**Background**

Network cards, switches and servers take pluggable optical and copper transceivers through their front panels. We need a single-port SFP+ cage: a metal sleeve, soldered to the host board over a 20-way edge connector. It guides one module in, locks it, pushes it out on release, and closes the panel opening against radio leakage. Users swap modules from the front, without tools, while the equipment runs.

**Goals**

- Hold a locked module against a 90 N pull.
- Press on the module's locking post with 1.5 to 7 N.
- Push a seated module outward with 10 to 22 N, and keep pushing for at least 0.7 mm after release. Modules may drag with up to 12.5 N.
- Earth the cage to the panel on all four sides of the cut-out.
- Pass 1.5 W from the module to the host's air at about 1.5 m/s.
- Weigh at most 6 g.

**Constraints**

- Module, to SFF-8432: 13.55 x 8.55 mm, reaching 47.5 ±0.2 mm behind its stop. Mouth 14.00 ±0.10 x 8.95 ±0.15 mm, corners R0.35 at most.
- Post under the module: 2.65 wide, 2.6 long, 0.65 high, 2.5 mm behind the stop, ramped at its rear. Whatever holds it is at most 5.10 mm wide.
- Only the top 3.25 mm of the module's rear face may be pushed.
- Roof and side walls smooth for the first 10 mm, except the walls' lowest 1 mm.
- Board: INF-8074 hole pattern, 1.5 mm thick or more. The mouth lies 48.7 mm ahead of the rear pin row.
- Connector: last 13 mm of the underside open; roof 9.7 ±0.2 mm above the board over the last 10 mm.
- Panel: cut-out 15.25 x 10.40 mm, lower edge 0.4 mm above the board, 0.8 to 2.6 mm thick, inner face 45.1 mm ahead of the rear pin row.
- Data rate up to 16 Gb/s; -55 to 105 °C.
- 1,000,000 a year, from a precision strip stamper with automatic assembly. It has no plating line, and its welder reaches joints from outside only.

## Design

Positions are given as x forward from the rear wall's outer face and z up from the surface the module slides on.

## What the module, board and panel leave free

**1. The walls are 0.25 mm strip.** The cut-out is 15.25 mm wide and the mouth 14.00 mm, which leaves 0.625 mm a side for wall and panel contact. A 0.25 mm wall leaves 0.375 mm for the contact. A die-cast sleeve with 0.5 mm walls would leave 0.125 mm. Mass agrees: a plain tube is 47 x 48.8 x 0.25 mm at 8.5 g/cm³, or 4.9 g. In 0.35 mm strip it would be 6.8 g.

**2. The cage leans 1 degree.** Seated level at 9.7 mm, the floor's underside would be 0.25 mm above the board, below the cut-out's lower edge at 0.4 mm. Raising the whole cage to leave 0.64 mm there for the contact and the latch's swing would put the roof 10.5 mm above the board, past the limit over the connector. So the shoulders and feet that stand on the board deepen toward the mouth, all on one sloping plane. The cage is 9.7 mm high at the rear and 10.55 mm at the mouth. At the panel, the gaps are 0.31 mm above, 0.375 mm at each side and 0.64 mm below.

## Soft metal to solder, hard metal to spring

**3. The shell is nickel silver.** It solders without plating and folds to a 0.3 mm inside radius, within the R0.35 limit. Spring steel needs about 1.0 mm in this thickness, so a cage made wholly of it would break that limit.

**4. The floor and latch are one plate of extra-hard 301.** A latch cut from the shell would save a piece, but nickel silver springs back from only about 0.3% strain. At an estimated 5 N on release, the tongue's root sees 5 N x 7 mm / 0.052 mm³ = 670 MPa. That is 0.35% strain in steel, which yields at 1350 MPa.

## Locking the post

**5. The tongue is 5 mm wide and rises 1 mm into the mouth.** Its down-turned lip meets the post's ramp. The triangular hole's front edge is 2.35 mm behind the mouth and the post 2.5 mm, so the module has 0.15 mm of overtravel in which the tongue can spring up.

**6. The pull runs through the floor, nearly in its own plane.** Beside the hole, 1.37 mm of width remains: 90 / (1.37 x 0.25) = 263 MPa. The floor's front edge then butts on two flanges under the mouth, after 0.05 mm of play. Spurs and snap tabs share the load. Eight solder tails of 0.6 x 0.25 mm would see 75 MPa in shear if they took it all.

**7. The floor snaps on and is then locked underneath.** Four windowed tabs pass through wall notches and engage outward catches by about 0.35 mm. Two shell ledges are folded under the floor's front corners, to carry the downward push on the latch. The tabs' legs dip 0.25 mm before their 1.0 mm bends; undipped, those bends would stand 0.23 mm up in the chamber's corners.

## Pushing out from a 1.1 mm space

**8. The kick-out is a separate spring.** The longest module stops 1.1 mm from the rear wall's outer face. A 5 mm lever of shell strip would spring back only 2 x 0.003 x 5² / (3 x 0.25) = 0.2 mm. Two tapered wings of 0.18 mm extra-hard 301 reach x = 2.50 free. They are bent back 1.05 mm by a nominal locked module and 0.85 mm by the shortest, each 0.05 mm less once they have pushed the floor through its play.

**9. A claw holds the spring in its middle.** It is cut from the rear wall, passes through a slot and is laid flat, about 4 mm below the height at which the module presses. Two curls from the roof end 0.05 mm behind the longest module, so a harder push meets them instead of crushing the spring. They can move back by less than 0.07 mm, or the module would first meet the claw, whose face is at x = 0.98; the push that they bear within that has to be worked out.

## Closing the panel gap

**10. A thin collar carries the fingers.** Fingers cut from the shell would see five times the strain of 0.05 mm foil bent to the same shape. The collar is phosphor bronze, bought nickel-plated: six fingers on top, four on each side, and two narrow ones and a wide leaf below. The leaf is cut away around the tongue. Finger tips slide on the cage as the arches flatten.

**11. The vents are small.** Twelve 2 mm holes open 38 mm² of roof. At 16 Gb/s the fundamental is 8 GHz, with a 37.5 mm wavelength, so each hole is about 1/19 of it. The foremost vent ends 10.9 mm behind the mouth.

## Making a million a year

- **Shell:** progressive die. Bends need reliefs at their ends, and pins are at least two thicknesses wide. The rear wall's two flaps are laser-welded.
- **Bottom plate:** progressive die, strip running across the cage. The tabs bend across the grain at 1.0 mm radius, the latch along it at 1.5 mm.
- **Kick-out spring:** progressive die, strip running along the wings so that they bend across the grain.
- **EMI collar:** progressive die; arches are formed before the band is folded at its corners.
- **Bought:** the four strips, with the bronze already plated. Module, connector, board and panel are the customer's.

## Closing the cage in order

1. Weld the shell's rear wall.
2. Put the kick-out spring on a mandrel, lower the shell over it and lay the claw flat.
3. Press the floor up until four tabs snap, then fold the two ledges under it.
4. Slide the collar on flush with the mouth and weld its 16 spots from outside.
5. Gauge the mouth and try the latch with a dummy module.
6. The customer solders the cage over the connector and fits the panel.

## Check against the brief

| Target | Verdict |
|---|---|
| Mouth and module depth | Mouth met: 14.00 x 8.95 mm, R0.3. Depth missed: the longest module clears the back stops by 0.05 mm when it lies on the floor, but when it rides against the roof its upper edge meets their bends first, up to 0.35 mm short of home. Dimples in the roof must keep its rear end down off the bends; their depth, and the play left for the connector, have to be worked out |
| Latch width | Met: 5.0 mm, with 5.10 mm allowed |
| Latch force, 1.5 to 7 N | To be tested: estimated 1.8 to 2.9 N seated and 5 N released |
| 90 N pull | To be tested: the sums above leave margin, but the hold on the post needs a trial |
| Kick-out, 10 to 22 N | To be tested: estimated 14 x 0.80 / 1.05 = 10.7 N with the shortest module, 19 N with the longest pushed home |
| Kick-out travel, 0.7 mm | Met at low drag: 0.80 mm at least. Missed with the full 12.5 N of drag, which can hold the module still |
| Push on top 3.25 mm only | Met when locked: wing tips at z = 5.75 to 6.55, above the 8.95 - 3.25 = 5.70 mm of a module against the roof. To be tested with the longest module pushed home, which presses the wings nearly flat and may touch them lower down |
| Smooth first 10 mm | Met: the nearest opening is 10.7 mm back |
| Board | Met: holes as in INF-8074, mouth 48.8 - 0.125 = 48.7 mm ahead of the rear row; tails reach 1.95 mm or more below its face |
| Connector room | Met: floor starts at x = 14.9, beyond the 13 mm; roof 9.70 to 9.87 mm high over the last 10 mm, within 9.5 to 9.9 mm |
| Earthing on four sides | Met with cage and panel in their nominal places: free fingers overlap the cut-out by 0.22 mm or more at the panel's inner face |
| Panel 0.8 to 2.6 mm | Missed above 1.4 mm: thicker panels foul the latch as it releases a module that lies on the floor. Thinner ones are to be tested, as they clear it by 0.04 mm at most. The releasing tongue must stay above the panel's lower edge as far as x = 45.2 + 2.6 = 47.8 mm and turn down only beyond. Post and strip already fill 0.65 + 0.25 = 0.90 mm of the 0.25 + 0.64 + 0.02 = 0.91 mm between floor and edge at the hole's front, where the lean gives the last 0.02 mm, and the lip then reaches past the mouth, so more height there and the room under the module's front have to be worked out |
| Mass, 6 g | Met: 4.8 g |
| 1.5 W, 16 Gb/s, temperature | To be tested |

Still open:

- The latch force depends on the floor bending around the tongue's root. A rigid root would need about 18 N to clear the post of a module lying on the floor. If the floor's front corners also give, the thinnest module may see slightly under 1.5 N. How far they give has to be worked out, and the tongue's rise increased to suit.
- A module with the full 12.5 N of drag is not thrown out; the user draws it by its bail. The buyer must say whether that will do: to have 12.5 N left after 0.7 mm, wings of this reach would start at 12.5 x 0.80 / 0.10 = 100 N, past the 22 N limit.
- Both steel springs may yield slightly in small spots at full travel. The force lost must be calculated; if it takes either below its limit, the shape at those spots must change.
- The fingers work close to the bronze's limit, so a panel pushed hard to one side sets that row a little. The buyer must say how far panel and cage may be out of line, and the arches must be reshaped if they can't follow.

Neither the roof dimples nor the longer tongue is in the model that follows. Both hold up its release, and so do the open points above, with the buyer's answers on drag and panel position.

design.py (build123d, millimetres) builds the pieces and their assembly, and ends with product, the parts list, where each made piece names the folder of its shop programs. Its other words: bodies: what moves as one, the first standing still; joins: how the copies of a body hold; flexible: thin and springy; order: each copy with the way it comes from, and how far; show: about six seconds of the product at work; stands: false if it is held, hung or bolted down; mounted: what a wall, door or bench holds; set: formed after fitting; part_of: the larger machine; limbs: a latch, tab or flap that bends as part of its piece; yearly: how many are made in a year; spec: the ratings, loads, sizes and flows of such a product.

FILE: design.py
"""Single-port SFP+ cage with solder tails and external EMI springs.

x runs from the rear wall to the mouth, and z = 0 is the top of the floor.
An outline is a list of corners (u, v, radius); a bent section is a list of straight lengths and (angle, inside radius).
"""
from math import cos, degrees, radians, sin, tan

from build123d import *


NEAR, FAR = SIDES = (-1, 1)
T = 0.25  # strip of shell and bottom plate
BEND_R, HARD_R, GRAIN_R = 0.3, 4 * T, 6 * T  # inside radii: nickel silver, and spring steel across and along its grain
SLIT, SLIT_R, EASE = 0.45, 0.2, 0.15  # narrow punches, their ends, and the corners of other punches

# Chamber: SFF-8432 cage, for a module of 13.55 x 8.55 that reaches 47.5 +-0.2 behind the mouth
LENGTH, WIDTH, HEIGHT, LONGEST_MODULE = 48.8, 14, 8.95, 47.7
WALL, TOP = WIDTH / 2 + T, HEIGHT + T  # outer faces
ROOF_FLAT, WALL_FLAT = WIDTH / 2 - BEND_R, HEIGHT - BEND_R  # where the roof's bends begin and end

# Roof
VENT_D, VENT_PITCH, VENT_COUNT, VENT_X, VENT_ROW = 2, 9, 4, 5.4, 4
VENTS = [(VENT_X + VENT_PITCH * (i + 0.5 * (row == 0)), row * VENT_ROW) for row in (-1, 0, 1) for i in range(VENT_COUNT)]
RELIEF_X, RELIEF_W, RELIEF_DEPTH, RELIEF_R = 3.45, 0.7, 0.4, 0.3
FOLD_X = RELIEF_X + RELIEF_W / 2
EAVE_R = 0.5

# Back stops, curled down from the roof: they keep the kick-out spring square, and from being crushed
STOP_IN, STOP_OUT, STOP_ROOT, STOP_SLOT_X = 2, 4.8, 1.45, 1.8
STOP = [(90, 0.4), 0.3]  # as kick-out levers they would spring back only 0.2 in the stock nickel silver, so they end short

# Pins: INF-8074 host footprint, from the rear row; the far wall's are staggered for belly-to-belly mounting
REAR_ROW, REAR_PITCH, TAIL_PITCH = T / 2, 4.8, 10
TAILS = {side: [REAR_ROW + first + TAIL_PITCH * i for i in range(4)] for side, first in ((NEAR, 7.1), (FAR, 2.1))}
PINS = [REAR_ROW + x for x in (4.6, 9.6, 14.3)]
TAIL_W, TAIL_TIP, PIN_W, PIN_TIP = 0.6, -3.1, 0.5, -1.6
SHOULDER_W, SHOULDER_H, SHOULDER_SLOPE = 2, 0.5, 0.45  # seated 9.7 high at the rear wall, so that the latch swings clear of the panel's lower edge
TILT = 1  # PCI card: all shoulders and feet stand on one plane, which lifts the mouth; they are deeper for it

# Rear wall: two flaps, the far one joggled inside the near one; laser spots join them to each other and to the roof's middle lug
CORNER_R, FLAP_JOGGLE_Y, FLAP_NOTCH_Y, FLAP_TOP = 0.5, 2.1, 5, HEIGHT - 0.05
FLAP_LAP = {NEAR: 1, FAR: 1.6}  # how far each passes the middle
CORNER_X, CORNER_Y = T + CORNER_R, WIDTH / 2 - CORNER_R
JOGGLE_ANGLE, JOGGLE_STEP = 30, T + 0.05
LAP_X = T + JOGGLE_STEP  # the lap's inner face
MIDDLE_LUG_X = LAP_X + 0.05
# A claw, cut from the inner flap's lower edge, passes through the kick-out spring and is laid flat on it
CLAW_W, CLAW_L, CLAW_SLIT_L, CLAW_R, CLAW_ANGLE = 1, 2.2, 2.5, 0.2, 60

# Side walls
DIMPLE_X, DIMPLE_Z, DIMPLE_L, DIMPLE_W, DIMPLE_R, DIMPLE_H = (9.3, 29.7), 6.75, 1.4, 0.5, 0.2, 0.25
CATCH_W, CATCH_L, CATCH_ROOT, CATCH_RISE = 1.8, 1.4, 2.2, 17
PLAY, NOTCH_H = 0.05, 0.7  # the snap tabs pass through notches, which hold the floor lengthwise
FOOT_W = 1.3  # the feet between the tabs' legs hang from the wall, not from the tab

# Flanges under the mouth
FLANGE_X, FLANGE_Y = 45.3, 3.05
LEDGE_X, LEDGE_Y, LEDGE_R = 42.4, 6.35, 0.2  # behind each a ledge is folded under the fitted floor, and carries the latch's force
LEDGE_END, LEDGE_FLAT = FLANGE_X - SLIT, WIDTH / 2 - LEDGE_R - LEDGE_Y
LEDGE_L = radians(90) * (LEDGE_R + T / 2) + LEDGE_FLAT

# Floor: a pull on a locked module brings its front edge against the flanges
FLOOR_Y, FLOOR_R, FLOOR_END = WIDTH / 2 - PLAY, 0.25, FLANGE_X - PLAY
FLOOR_REAR = [(18.3, -FLOOR_Y, 0), (18.3, -2.2, EASE), (17.8, -2.2, EASE), (17.8, 5.1, EASE), (14.9, 5.1, EASE), (14.9, FLOOR_Y, 0)]
LUG_W, LUG_OFFSET, LUG_Y = 1.4, 3, WALL + 0.15
END_LUGS = {NEAR: (39.8, 2.8), FAR: (19.6, 2.6)}  # middle and width
SPUR_W = 0.7  # a spur under each wall butts on the ledge
WINDOW_W, WINDOW_Y, WINDOW_R = 3.2, 3.9, 0.5
PAD_AT, PAD_L, PAD_W, PAD_H = (35.6, 1.4), 2.6, 2.1, 0.1

# Snap tabs, opposite the other wall's two front tails
TABS = {side: TAILS[-side][2:] for side in SIDES}
TAB_W, TAB_TOP, TAB_R, TAB_LEAN = 3.8, 4.8, 0.5, 2  # each leans in until it presses on the wall
TAB_STRAIGHT, TAB_FLARE = 3.25, [(-25, HARD_R), 0.26]  # its tip flares, to ride over foot and catch
EYE_W, EYE_BOTTOM, EYE_TOP = 2, 1.75, 3.6
# Longer legs dip under the chamber's corner, for the wide bend that spring steel needs
LEG_W, LEG_TOP, LEG_GAP_Y = 0.85, 0.9, 6.33
DIP_Y, DIP_DEPTH, DIP_ANGLE, DIP_RELIEF_Y = 4.95, T, 21, 4.75

# Latch: SFF-8432, for a post of 2.65 x 2.6 x 0.65 that stands 2.5 behind the module's stop; it presses with 1.8 to 2.9 N
LATCH_W = 5
LATCH_ROOT, LATCH_SLOT_W, LATCH_SLOT_R = 39.7, 1.2, 0.55  # a longer tongue between slots with wide ends, so that the stock strip springs back
LATCH_RISE = 9
LATCH = [0.6, (LATCH_RISE, GRAIN_R), 6.25, (-62, GRAIN_R), 0.9]  # it rises 1 into the chamber, and its lip ends 0.4 below the floor
LATCH_EDGE, HOLE_W, HOLE_L, HOLE_R = LENGTH - 2.35, 4.3, 4, 0.5  # the hole's width and length are those of its sharp triangle
LATCH_HOLE = [(LATCH_EDGE, -HOLE_W / 2, HOLE_R), (LATCH_EDGE, HOLE_W / 2, HOLE_R), (LATCH_EDGE - HOLE_L, 0, HOLE_R)]

# Kick-out spring: two tapered wings that bear on the top 3.25 of the module's rear face, with 14 N and a stroke of 1.05 when it is locked.
# Levers of the shell's own strip would take a set, so it is a piece of its own, in extra-hard 301 (yield 1350 MPa)
LEAF_T, LEAF_BOTTOM, LEAF_TOP = 0.18, 0.1, 8.45
CLAW_SLOT_W, CLAW_SLOT_H = CLAW_W + 2 * EASE, 0.6
WING_ROOT, WING_TIP_Z, WING_TIP_W = 1.3, 6.15, 0.8
WING = [WING_ROOT, (15, 4 * LEAF_T), 2.4, (11, 4 * LEAF_T), 2.45]

# EMI collar of spring-temper foil, bought nickel-plated, for the PCI panel cut-out of 15.25 x 10.4 whose lower edge lies 0.4 above the board
FOIL = 0.05
BAND_W, BAND_RELIEF = 1, 0.1
BAND_X, WELD_X = LENGTH - BAND_W, LENGTH - 0.5
# The panel squeezes each arch by about 0.3, from which the stock bronze springs back
TOP_ARCH = [(13.5, 1), 2.8, (-47.5, 2.6), 0.6]
SIDE_ARCH = [(23, 0.6), 0.3, (-46, 5.7), 0.45]
LOWER_ARCH = [(26, 1.5), 0.7, (-15, 2), 1.1, (-40, 2.2), 1.3]
FINGER_PITCH, SLOT_W, SLOT_X = 2.4, 0.65, (47.15, 42.95)  # the middles of a slot's round ends
WIDE_W, NARROW_W = 13.3, 8.3
TOP_SLOTS, SIDE_SLOTS = ([FINGER_PITCH * i for i in range(-n, n + 1)] for n in (2, 1))
LOWER_W, LOWER_SLOT_Y, LOWER_SLOT_W = 2 * (LEDGE_Y - PLAY), 5, 0.4
# The lower leaf is cut back in front and behind, out of the longer tongue's way; the panel rides up the front cut's slant
LATCH_GAP_W, LATCH_GAP_X, LATCH_GAP_POINT, TIP_GAP_X = 6.6, 45.9, 45.2, 43.2
SEAM = 0.1  # the band's ends meet in line with the far lower slot
WELD_D, WELD_H = 0.6, 0.03  # weld projections, on which the band stands off the shell
TOP_WELDS, SIDE_WELDS = [-4, -2, 2, 4], [2.1 * (i - 1.5) for i in range(4)]
LOWER_WELDS = [side * LOWER_SLOT_Y + way * 0.8 for side in SIDES for way in SIDES]
ARCH_START = (-BAND_X, WELD_H + FOIL / 2)  # arches are drawn rearward from the band


def outline(corners):
    """The face inside corners, each rounded to its radius."""
    with BuildSketch() as face:
        with BuildLine():
            FilletPolyline([c[:2] for c in corners], radius=[c[2] for c in corners], close=True)
        make_face()
    return face.sketch


def path(start, heading, steps, t, left=0):
    """The middle line of a bent strip that leaves start toward heading, or a line so far to its left."""
    way = Vector(1, 0).rotate(Axis.Z, heading)
    at = Vector(start) + way.rotate(Axis.Z, 90) * left
    with BuildLine() as line:
        for step in steps:
            if isinstance(step, tuple):
                leg = JernArc(at, way, step[1] + t / 2 - (left if step[0] > 0 else -left), step[0])
            else:
                leg = Line(at, at + way * step)
            at, way = leg @ 1, leg % 1
    return line.wire()


def section(start, heading, steps, t=T):
    """The section of a bent strip."""
    upper, lower = (path(start, heading, steps, t, way * t / 2) for way in SIDES)
    with BuildSketch() as face:
        with BuildLine():
            add([upper, lower])
            for end in (0, 1):
                Line(upper @ end, lower @ end)
        make_face()
    return face.sketch


def emboss(plane, length, width, r, h, t=T):
    """Presses a bump with 45 degree walls out of the face at plane; length and width are those of its top."""
    with BuildPart() as bump:
        with BuildSketch(plane.offset(h)):
            if length == 2 * r:
                Circle(r)
            else:
                RectangleRounded(length, width, r)
        extrude(amount=-h, taper=-45)
    add(bump.part)
    add(bump.part.translate(plane.z_dir * -t), mode=Mode.SUBTRACT)


def side_plane(y):
    """A sketch plane whose axes are x and z."""
    return Plane.XZ.offset(-y)


def joggle(angle=JOGGLE_ANGLE, r=BEND_R, step=JOGGLE_STEP):
    """Two opposite bends that step the strip aside, to the left if angle is positive."""
    a = radians(abs(angle))
    return [(angle, r), (step - (2 * r + T) * (1 - cos(a))) / sin(a), (-angle, r)]


def seat(x):
    """The z of the host board's face."""
    return -SHOULDER_H - (x - REAR_ROW) * tan(radians(TILT))


def notch(u, width, edge, end, r=EASE):
    """Corners of a notch or lug that runs from edge to end."""
    return [(u - width / 2, edge, 0), (u - width / 2, end, r), (u + width / 2, end, r), (u + width / 2, edge, 0)]


def pin(u, width, tip, shoulder=0):
    """Corners of a round-tipped pin that hangs from a wall's lower edge, or from a shoulder that ends at that z."""
    half = [(SHOULDER_W / 2, 0, 0), (SHOULDER_W / 2 - SHOULDER_SLOPE, shoulder, 0)] if shoulder else []
    half += [(width / 2, shoulder, EASE), (width / 2, tip, 0.45 * width)]
    return [(u - d, z, r) for d, z, r in half] + [(u + d, z, r) for d, z, r in half[::-1]]


def mirrored(corners):
    """The same corners on the other side of v = 0, in the opposite order."""
    return [(u, -v, r) for u, v, r in corners[::-1]]


def roof_edge(stop_end):
    """Half of the roof's rear edge in x and y, from the middle lug round the back stop to the bend's relief."""
    inner, outer = STOP_IN - SLIT, STOP_OUT + SLIT
    return [(MIDDLE_LUG_X, inner, EASE), (STOP_SLOT_X, inner, SLIT_R), (STOP_SLOT_X, STOP_IN, SLIT_R), (stop_end, STOP_IN, 0),
            (stop_end, STOP_OUT, 0), (STOP_SLOT_X, STOP_OUT, SLIT_R), (STOP_SLOT_X, outer, SLIT_R), (0, outer, EASE),
            (0, ROOF_FLAT, EAVE_R), *notch(RELIEF_X, RELIEF_W, ROOF_FLAT, ROOF_FLAT - RELIEF_DEPTH, RELIEF_R)[:3]]


def wall_edge(side, ledge_end):
    """A side wall's lower edge in x and z, from the rear past the ledge to the flange's relief."""
    runs = [pin(x, TAIL_W, TAIL_TIP, seat(x)) for x in TAILS[side]] + [pin(x, PIN_W, PIN_TIP) for x in PINS]
    for x in TABS[side]:
        recess = notch(x, TAB_W + 2 * PLAY, 0, NOTCH_H)
        runs.append(recess[:2] + notch(x, FOOT_W, NOTCH_H, seat(x)) + recess[2:])
    ledge = [(LEDGE_X, 0, 0), (LEDGE_X, ledge_end, 0), (LEDGE_END, ledge_end, 0)]
    return sum(sorted(runs), []) + ledge + [(LEDGE_END, NOTCH_H, SLIT_R), (FLANGE_X, NOTCH_H, SLIT_R)]


def flap_edge(side):
    """A rear flap's free edge, in the distance from the cage's middle toward its own wall, and z."""
    middle, outer = (pin(u, PIN_W, PIN_TIP, seat(REAR_ROW)) for u in (0, REAR_PITCH))
    slits = sum((notch(way * (CLAW_W + SLIT) / 2, SLIT, 0, CLAW_SLIT_L, SLIT_R) for way in SIDES), [])
    end = -FLAP_LAP[side]
    return [(FLAP_NOTCH_Y, FLAP_TOP, 0), (FLAP_NOTCH_Y, TOP, EASE), (end, TOP, EASE), *(middle if side == NEAR else [(end, 0, EASE), *slits]), *outer]


WALL_RELIEF = notch(RELIEF_X, RELIEF_W, FLAP_TOP, WALL_FLAT - RELIEF_DEPTH, RELIEF_R)[:3]
FLAPS = {NEAR: [(-90, CORNER_R), CORNER_Y], FAR: [(90, CORNER_R), CORNER_Y - FLAP_JOGGLE_Y, *joggle()]}


def make_shell(closed=True):
    """Until it is closed over floor and kick-out spring, its ledges hang straight down and its claw points straight forward."""
    with BuildPart() as shell:
        # Roof with its vents
        with BuildSketch(Plane.XY.offset(HEIGHT)):
            half = roof_edge(STOP_ROOT) + [(FOLD_X, ROOF_FLAT, 0), (LENGTH, ROOF_FLAT, 0)]
            add(outline(half + mirrored(half)))
            with Locations(*VENTS):
                Circle(VENT_D / 2, mode=Mode.SUBTRACT)
        extrude(amount=T)

        for side in SIDES:
            middle = side * (WALL - T / 2)

            # Side wall with its pins and feet, and its bend to the roof
            with BuildSketch(side_plane(middle)):
                add(outline([(CORNER_X, 0, 0), *wall_edge(side, LEDGE_R - T), (FLANGE_X, BEND_R, 0), (LENGTH, BEND_R, 0), (LENGTH, WALL_FLAT, 0),
                             (FOLD_X, WALL_FLAT, 0), *WALL_RELIEF[::-1], (CORNER_X, FLAP_TOP, 0)]))
            extrude(amount=T / 2, both=True)
            with BuildSketch(Plane.YZ.offset(FOLD_X)):
                add(section((middle, WALL_FLAT), 90, [(side * 90, BEND_R)]))
            extrude(amount=LENGTH - FOLD_X)

            # Flange
            with BuildSketch(Plane.YZ.offset(FLANGE_X)):
                add(section((middle, BEND_R), -90, [(-side * 90, BEND_R), ROOF_FLAT - FLANGE_Y]))
            extrude(amount=LENGTH - FLANGE_X)

            # Ledge
            with BuildSketch(Plane.YZ.offset(LEDGE_X)):
                add(section((middle, LEDGE_R - T), -90, [(-side * 90, LEDGE_R), LEDGE_FLAT] if closed else [LEDGE_L]))
            extrude(amount=LEDGE_END - LEDGE_X)

            # Back stop
            with BuildSketch(side_plane(side * (STOP_IN + STOP_OUT) / 2)):
                add(section((STOP_ROOT, TOP - T / 2), 180, STOP))
            extrude(amount=(STOP_OUT - STOP_IN) / 2, both=True)

            # Rear flap: its plan, trimmed to its outline
            with BuildPart():
                with BuildSketch(Plane.XY.offset(PIN_TIP)):
                    add(section((CORNER_X, middle), 180, [*FLAPS[side], CORNER_Y]))
                extrude(amount=TOP - PIN_TIP)
                with BuildSketch(Plane.YZ):
                    add(outline([(side * u, z, r) for u, z, r in [*flap_edge(side), (WALL, 0, 0), (WALL, FLAP_TOP, 0)]]))
                extrude(amount=CORNER_X, mode=Mode.INTERSECT)

            # Dimples
            for x in DIMPLE_X:
                emboss(Plane((x, side * WALL, DIMPLE_Z), (1, 0, 0), (0, side, 0)), DIMPLE_L, DIMPLE_W, DIMPLE_R, DIMPLE_H)

            # Lanced catches for the snap tabs
            for x in TABS[side]:
                with Locations((x, middle, CATCH_ROOT + CATCH_L / 2)):
                    Box(CATCH_W, T, CATCH_L, mode=Mode.SUBTRACT)
                with BuildSketch(Plane.YZ.offset(x)):
                    add(section((middle, CATCH_ROOT), 90, [(-side * CATCH_RISE, BEND_R), CATCH_L - radians(CATCH_RISE) * (BEND_R + T / 2)]))
                extrude(amount=CATCH_W / 2, both=True)

        # Claw for the kick-out spring
        with Locations((LAP_X - T / 2, 0, CLAW_L / 2)):
            Box(T, CLAW_W + SLIT, CLAW_L, mode=Mode.SUBTRACT)
        bends = joggle(CLAW_ANGLE, CLAW_R, T + LEAF_T) if closed else [(90, CLAW_R)]
        with BuildSketch(Plane.XZ):
            add(section((LAP_X - T / 2, CLAW_L), -90, [*bends, CLAW_L - path((0, 0), 0, bends, T).length]))
        extrude(amount=CLAW_W / 2, both=True)
    return shell.part


def floor_edge(side, tab):
    """One long edge of the floor, in x and the distance from the middle; tab(x) gives the corners at a snap tab."""
    x, width = END_LUGS[side]
    runs = [notch(x, width, FLOOR_Y, LUG_Y)] + [notch(x, WINDOW_W, FLOOR_Y, WINDOW_Y, WINDOW_R) for x in TAILS[side][2:]]
    for x in TABS[side]:
        lugs, relief = notch(x, 2 * LUG_OFFSET + LUG_W, FLOOR_Y, LUG_Y), notch(x, 2 * LUG_OFFSET - LUG_W, LUG_Y, DIP_RELIEF_Y)
        runs.append(lugs[:2] + relief[:2] + tab(x) + relief[2:] + lugs[2:])
    return sum(sorted(runs), [])


def floor_front(latch_end):
    """Half of the floor's front edge in x and y, from the spur through the slot to the latch."""
    butt = LEDGE_X - PLAY
    return [*notch(butt - SPUR_W / 2, SPUR_W, FLOOR_Y, WALL)[:3], (butt, ROOF_FLAT, 0), (FLOOR_END, ROOF_FLAT, EASE), (FLOOR_END, FLANGE_Y, FLOOR_R),
            (LATCH_ROOT, LATCH_W / 2 + LATCH_SLOT_W, LATCH_SLOT_R), (LATCH_ROOT, LATCH_W / 2, LATCH_SLOT_R), (latch_end, LATCH_W / 2, 0)]


# A snap tab in y and z: the dip, a flat, and the bend up to where the tab touches the wall
DIP = joggle(-DIP_ANGLE, HARD_R, DIP_DEPTH)
UPRIGHT = [(90 + TAB_LEAN, HARD_R), TAB_STRAIGHT]
TAB = [*DIP, WALL + T / 2 - (path((DIP_Y, 0), 0, DIP + UPRIGHT, T) @ 1).X, *UPRIGHT, *TAB_FLARE]


def eye(x):
    return [(u, z, EASE) for u, z, _ in notch(x, EYE_W, EYE_BOTTOM, EYE_TOP)]


def make_bottom_plate():
    with BuildPart() as plate:
        # Floor with its lugs, windows and pad
        with BuildSketch(Plane.XY.offset(-T)):
            near, far = (floor_edge(side, lambda x: notch(x, TAB_W, DIP_RELIEF_Y, DIP_Y, 0)) + floor_front(LATCH_ROOT + LATCH[0]) for side in SIDES)
            add(outline(FLOOR_REAR + far + mirrored(near)))
        extrude(amount=T)
        emboss(Plane((*PAD_AT, -T), (1, 0, 0), (0, 0, -1)), PAD_L, PAD_W, EASE, PAD_H)

        # Latch with its guide lip and its hole
        with BuildPart():
            with BuildSketch(Plane.XZ):
                add(section((LATCH_ROOT, -T / 2), 0, LATCH))
            extrude(amount=LATCH_W / 2, both=True)
            with BuildSketch():
                add(outline(LATCH_HOLE))
            extrude(amount=HEIGHT, both=True, mode=Mode.SUBTRACT)

        # Snap tabs: their section, trimmed to two legs and an eye
        for side in SIDES:
            for x in TABS[side]:
                with BuildPart():
                    with BuildSketch(Plane((x, 0, 0), (0, side, 0), (side, 0, 0))):
                        add(section((DIP_Y, -T / 2), 0, TAB))
                    extrude(amount=TAB_W / 2, both=True)
                    with BuildSketch(Plane.XZ):
                        add(outline(notch(x, TAB_W, PIN_TIP, TAB_TOP, TAB_R)))
                        add(outline(eye(x)), mode=Mode.SUBTRACT)
                    extrude(amount=WIDTH, both=True, mode=Mode.INTERSECT)
                    with Locations((x, side * (LEG_GAP_Y + 1), LEG_TOP - 1)):
                        Box(TAB_W - 2 * LEG_W, 2, 2, mode=Mode.SUBTRACT)
    return plate.part


def wing_edge(tip):
    """Half of the kick-out spring's edge in y and z, from its bottom round a wing to its top."""
    return [(0, LEAF_BOTTOM, 0), (WING_ROOT, LEAF_BOTTOM, 0), (tip, WING_TIP_Z - WING_TIP_W / 2, EASE),
            (tip, WING_TIP_Z + WING_TIP_W / 2, EASE), (WING_ROOT, LEAF_TOP, 0), (0, LEAF_TOP, 0)]

def make_kick_out_spring():
    with BuildPart() as spring:
        # Its plan, trimmed to its outline
        with BuildSketch() as plan:
            add(section((LAP_X + LEAF_T / 2, 0), -90, WING, LEAF_T))
            mirror(about=Plane.XZ)
        extrude(amount=HEIGHT)
        with BuildSketch(Plane.YZ):
            add(outline(wing_edge(plan.sketch.bounding_box().max.Y)))
            mirror(about=Plane.YZ)
            with Locations((0, CLAW_L - CLAW_SLOT_H / 2)):
                RectangleRounded(CLAW_SLOT_W, CLAW_SLOT_H, EASE, mode=Mode.SUBTRACT)
        extrude(amount=LENGTH, mode=Mode.INTERSECT)
    return spring.part


# The lower leaf's two cuts, in y and x
LATCH_GAP = notch(0, LATCH_GAP_W, LENGTH, LATCH_GAP_X)
LATCH_GAP.insert(2, (0, LATCH_GAP_POINT, EASE))
TIP_GAP = notch(0, LATCH_GAP_W, LATCH_ROOT, TIP_GAP_X)

def make_emi_collar():
    bottom = Plane((0, 0, -T), (-1, 0, 0), (0, 0, -1))
    walls = [(Plane((0, 0, TOP), (-1, 0, 0), (0, 0, 1)), TOP_ARCH, WIDE_W, TOP_SLOTS, TOP_WELDS), (bottom, LOWER_ARCH, LOWER_W, [], LOWER_WELDS)]
    walls += [(Plane((0, side * WALL, HEIGHT / 2), (-1, 0, 0), (0, side, 0)), SIDE_ARCH, NARROW_W, SIDE_SLOTS, SIDE_WELDS) for side in SIDES]
    with BuildPart() as collar:
        # Band round the mouth, relieved at its corners
        with BuildSketch(Plane.YZ.offset(BAND_X)):
            with Locations((0, HEIGHT / 2)):
                for grow, mode in ((WELD_H + FOIL, Mode.ADD), (WELD_H, Mode.SUBTRACT)):
                    RectangleRounded(2 * (WALL + grow), TOP + T + 2 * grow, BEND_R + T + grow, mode=mode)
        extrude(amount=BAND_W)
        with Locations((BAND_X, 0, HEIGHT / 2)), GridLocations(0, WIDE_W + WIDTH, 1, 2):
            with Locations(*[(0, 0, way * (NARROW_W + HEIGHT) / 2) for way in SIDES]):
                Box(2 * BAND_RELIEF, WIDTH, HEIGHT, mode=Mode.SUBTRACT)

        # On each wall an arch, slotted into fingers that stay joined at their tips, and a row of weld spots
        for wall, arch, width, slots, welds in walls:
            across = Plane(wall.origin, wall.x_dir, -wall.y_dir)
            with BuildSketch(across):
                add(section(ARCH_START, 0, arch, FOIL))
            extrude(amount=width / 2, both=True)
            for v in slots:
                with BuildSketch(wall):
                    SlotCenterPoint((-sum(SLOT_X) / 2, v), (-SLOT_X[0], v), SLOT_W)
                extrude(amount=BAND_W, mode=Mode.SUBTRACT)
            for v in welds:
                emboss(Plane(wall.from_local_coords((-WELD_X, v, WELD_H)), wall.x_dir, -wall.z_dir), WELD_D, WELD_D, WELD_D / 2, WELD_H, FOIL)

        # Underneath: two gaps for the latch, two open slots, and the band's seam
        with BuildSketch(Plane.XY.offset(-T)):
            for gap in (LATCH_GAP, TIP_GAP):
                add(outline([(x, y, r) for y, x, r in gap]))
            with Locations(*[(0, side * LOWER_SLOT_Y) for side in SIDES]):
                RectangleRounded(2 * (BAND_X + BAND_RELIEF), LOWER_SLOT_W, EASE)
            with Locations((LENGTH, LOWER_SLOT_Y)):
                Rectangle(3 * BAND_W, SEAM)
        extrude(amount=-BAND_W, mode=Mode.SUBTRACT)
    return collar.part


LIFT = -TAIL_TIP  # the tips of the solder tails are its lowest points

if __name__ == "__main__":
    raised = Location((0, 0, LIFT))
    assembly = Compound(children=[
        raised * make_shell(),  # Shell-1
        raised * make_bottom_plate(),  # Bottom plate-1
        raised * make_kick_out_spring(),  # Kick-out spring-1
        raised * make_emi_collar(),  # EMI collar-1
    ])

LATCH_SEATED, LATCH_SWING = 4.5, 13.5  # under the module's body, and under the post of a module that lies on the floor
wing_tip = section((LAP_X + LEAF_T / 2, 0), -90, WING, LEAF_T).bounding_box()
WING_SWING = round(degrees((wing_tip.max.X - (LENGTH - LONGEST_MODULE)) / (wing_tip.size.Y - WING_ROOT)), 1)
WINGS = {"near kick-out": NEAR, "far kick-out": FAR}

product = {
    "name": "SFP+ cage, single port",
    "yearly": 1000000,
    "pieces": {
        "Shell": {"folder": "shell", "material": "nickel silver", "finish": "nickel silver", "set": True},
        # The stock nickel silver is too soft for the latch, so the plate is of spring steel
        "Bottom plate": {"folder": "bottom_plate", "material": "stainless spring steel 301", "finish": "stainless steel"},
        "Kick-out spring": {"folder": "kick_out_spring", "material": "stainless spring steel 301", "finish": "stainless steel", "flexible": True},
        "EMI collar": {"folder": "emi_collar", "material": "phosphor bronze", "finish": "nickel", "flexible": True},
    },
    "bodies": {"cage": ["Shell-1", "Bottom plate-1", "Kick-out spring-1", "EMI collar-1"]},
    "joins": [["Bottom plate-1", "Shell-1", "snap"],
              ["Shell-1", "Kick-out spring-1", "stake"],  # the claw, where the spring is hardly stressed
              ["EMI collar-1", "Shell-1", "weld"]],  # pulsed laser spots along the band
    "limbs": [
        {"name": "latch", "of": "Bottom plate-1", "box": [[LATCH_ROOT + PLAY, PLAY - FLANGE_Y, -1], [LENGTH + 1, FLANGE_Y - PLAY, 2]],
         "at": [LATCH_ROOT, 0, LIFT - T / 2], "axis": [0, 1, 0], "range": [0, LATCH_SWING]},
        *[{"name": name, "of": "Kick-out spring-1", "box": [[0, side * WING_ROOT, 0], [FOLD_X, side * WALL, HEIGHT]],
           "at": [LAP_X + LEAF_T / 2, side * WING_ROOT, LIFT + WING_TIP_Z], "axis": [0, 0, side], "range": [0, WING_SWING]}
          for name, side in WINGS.items()],
    ],
    # The spring waits on a mandrel, and the shell's claw is laid on it; the ledges are folded once the floor has snapped on
    "order": [{"put": ["Kick-out spring-1"]},
              {"put": ["Shell-1"], "path": [[-2, 0, 0], [0, 0, 14]]},
              {"put": ["Bottom plate-1"], "from": [0, 0, -1], "travel": 10},
              {"put": ["EMI collar-1"], "from": [1, 0, 0], "travel": 10}],
    "show": [{"move": {"latch": LATCH_SWING}, "seconds": 1}, {"move": dict.fromkeys(WINGS, WING_SWING), "seconds": 1},
             {"move": {"latch": LATCH_SEATED}, "seconds": 1}, {"move": {"latch": LATCH_SWING}, "seconds": 1},
             {"move": dict.fromkeys(WINGS, 0), "seconds": 1}, {"move": {"latch": 0}, "seconds": 1}],
    "stands": False, "mounted": ["Shell-1"], "part_of": "network card",
    "spec": {"mates": [["Shell-1", "SFP cage"]], "size": [LENGTH, None, None], "grams": 4.8,
             # The pull that a locked module must bear
             "loads": [{"on": "Bottom plate-1", "newtons": 90, "way": [1, 0, 0], "at": [LATCH_EDGE, 0, LIFT + 0.55]}]},
}
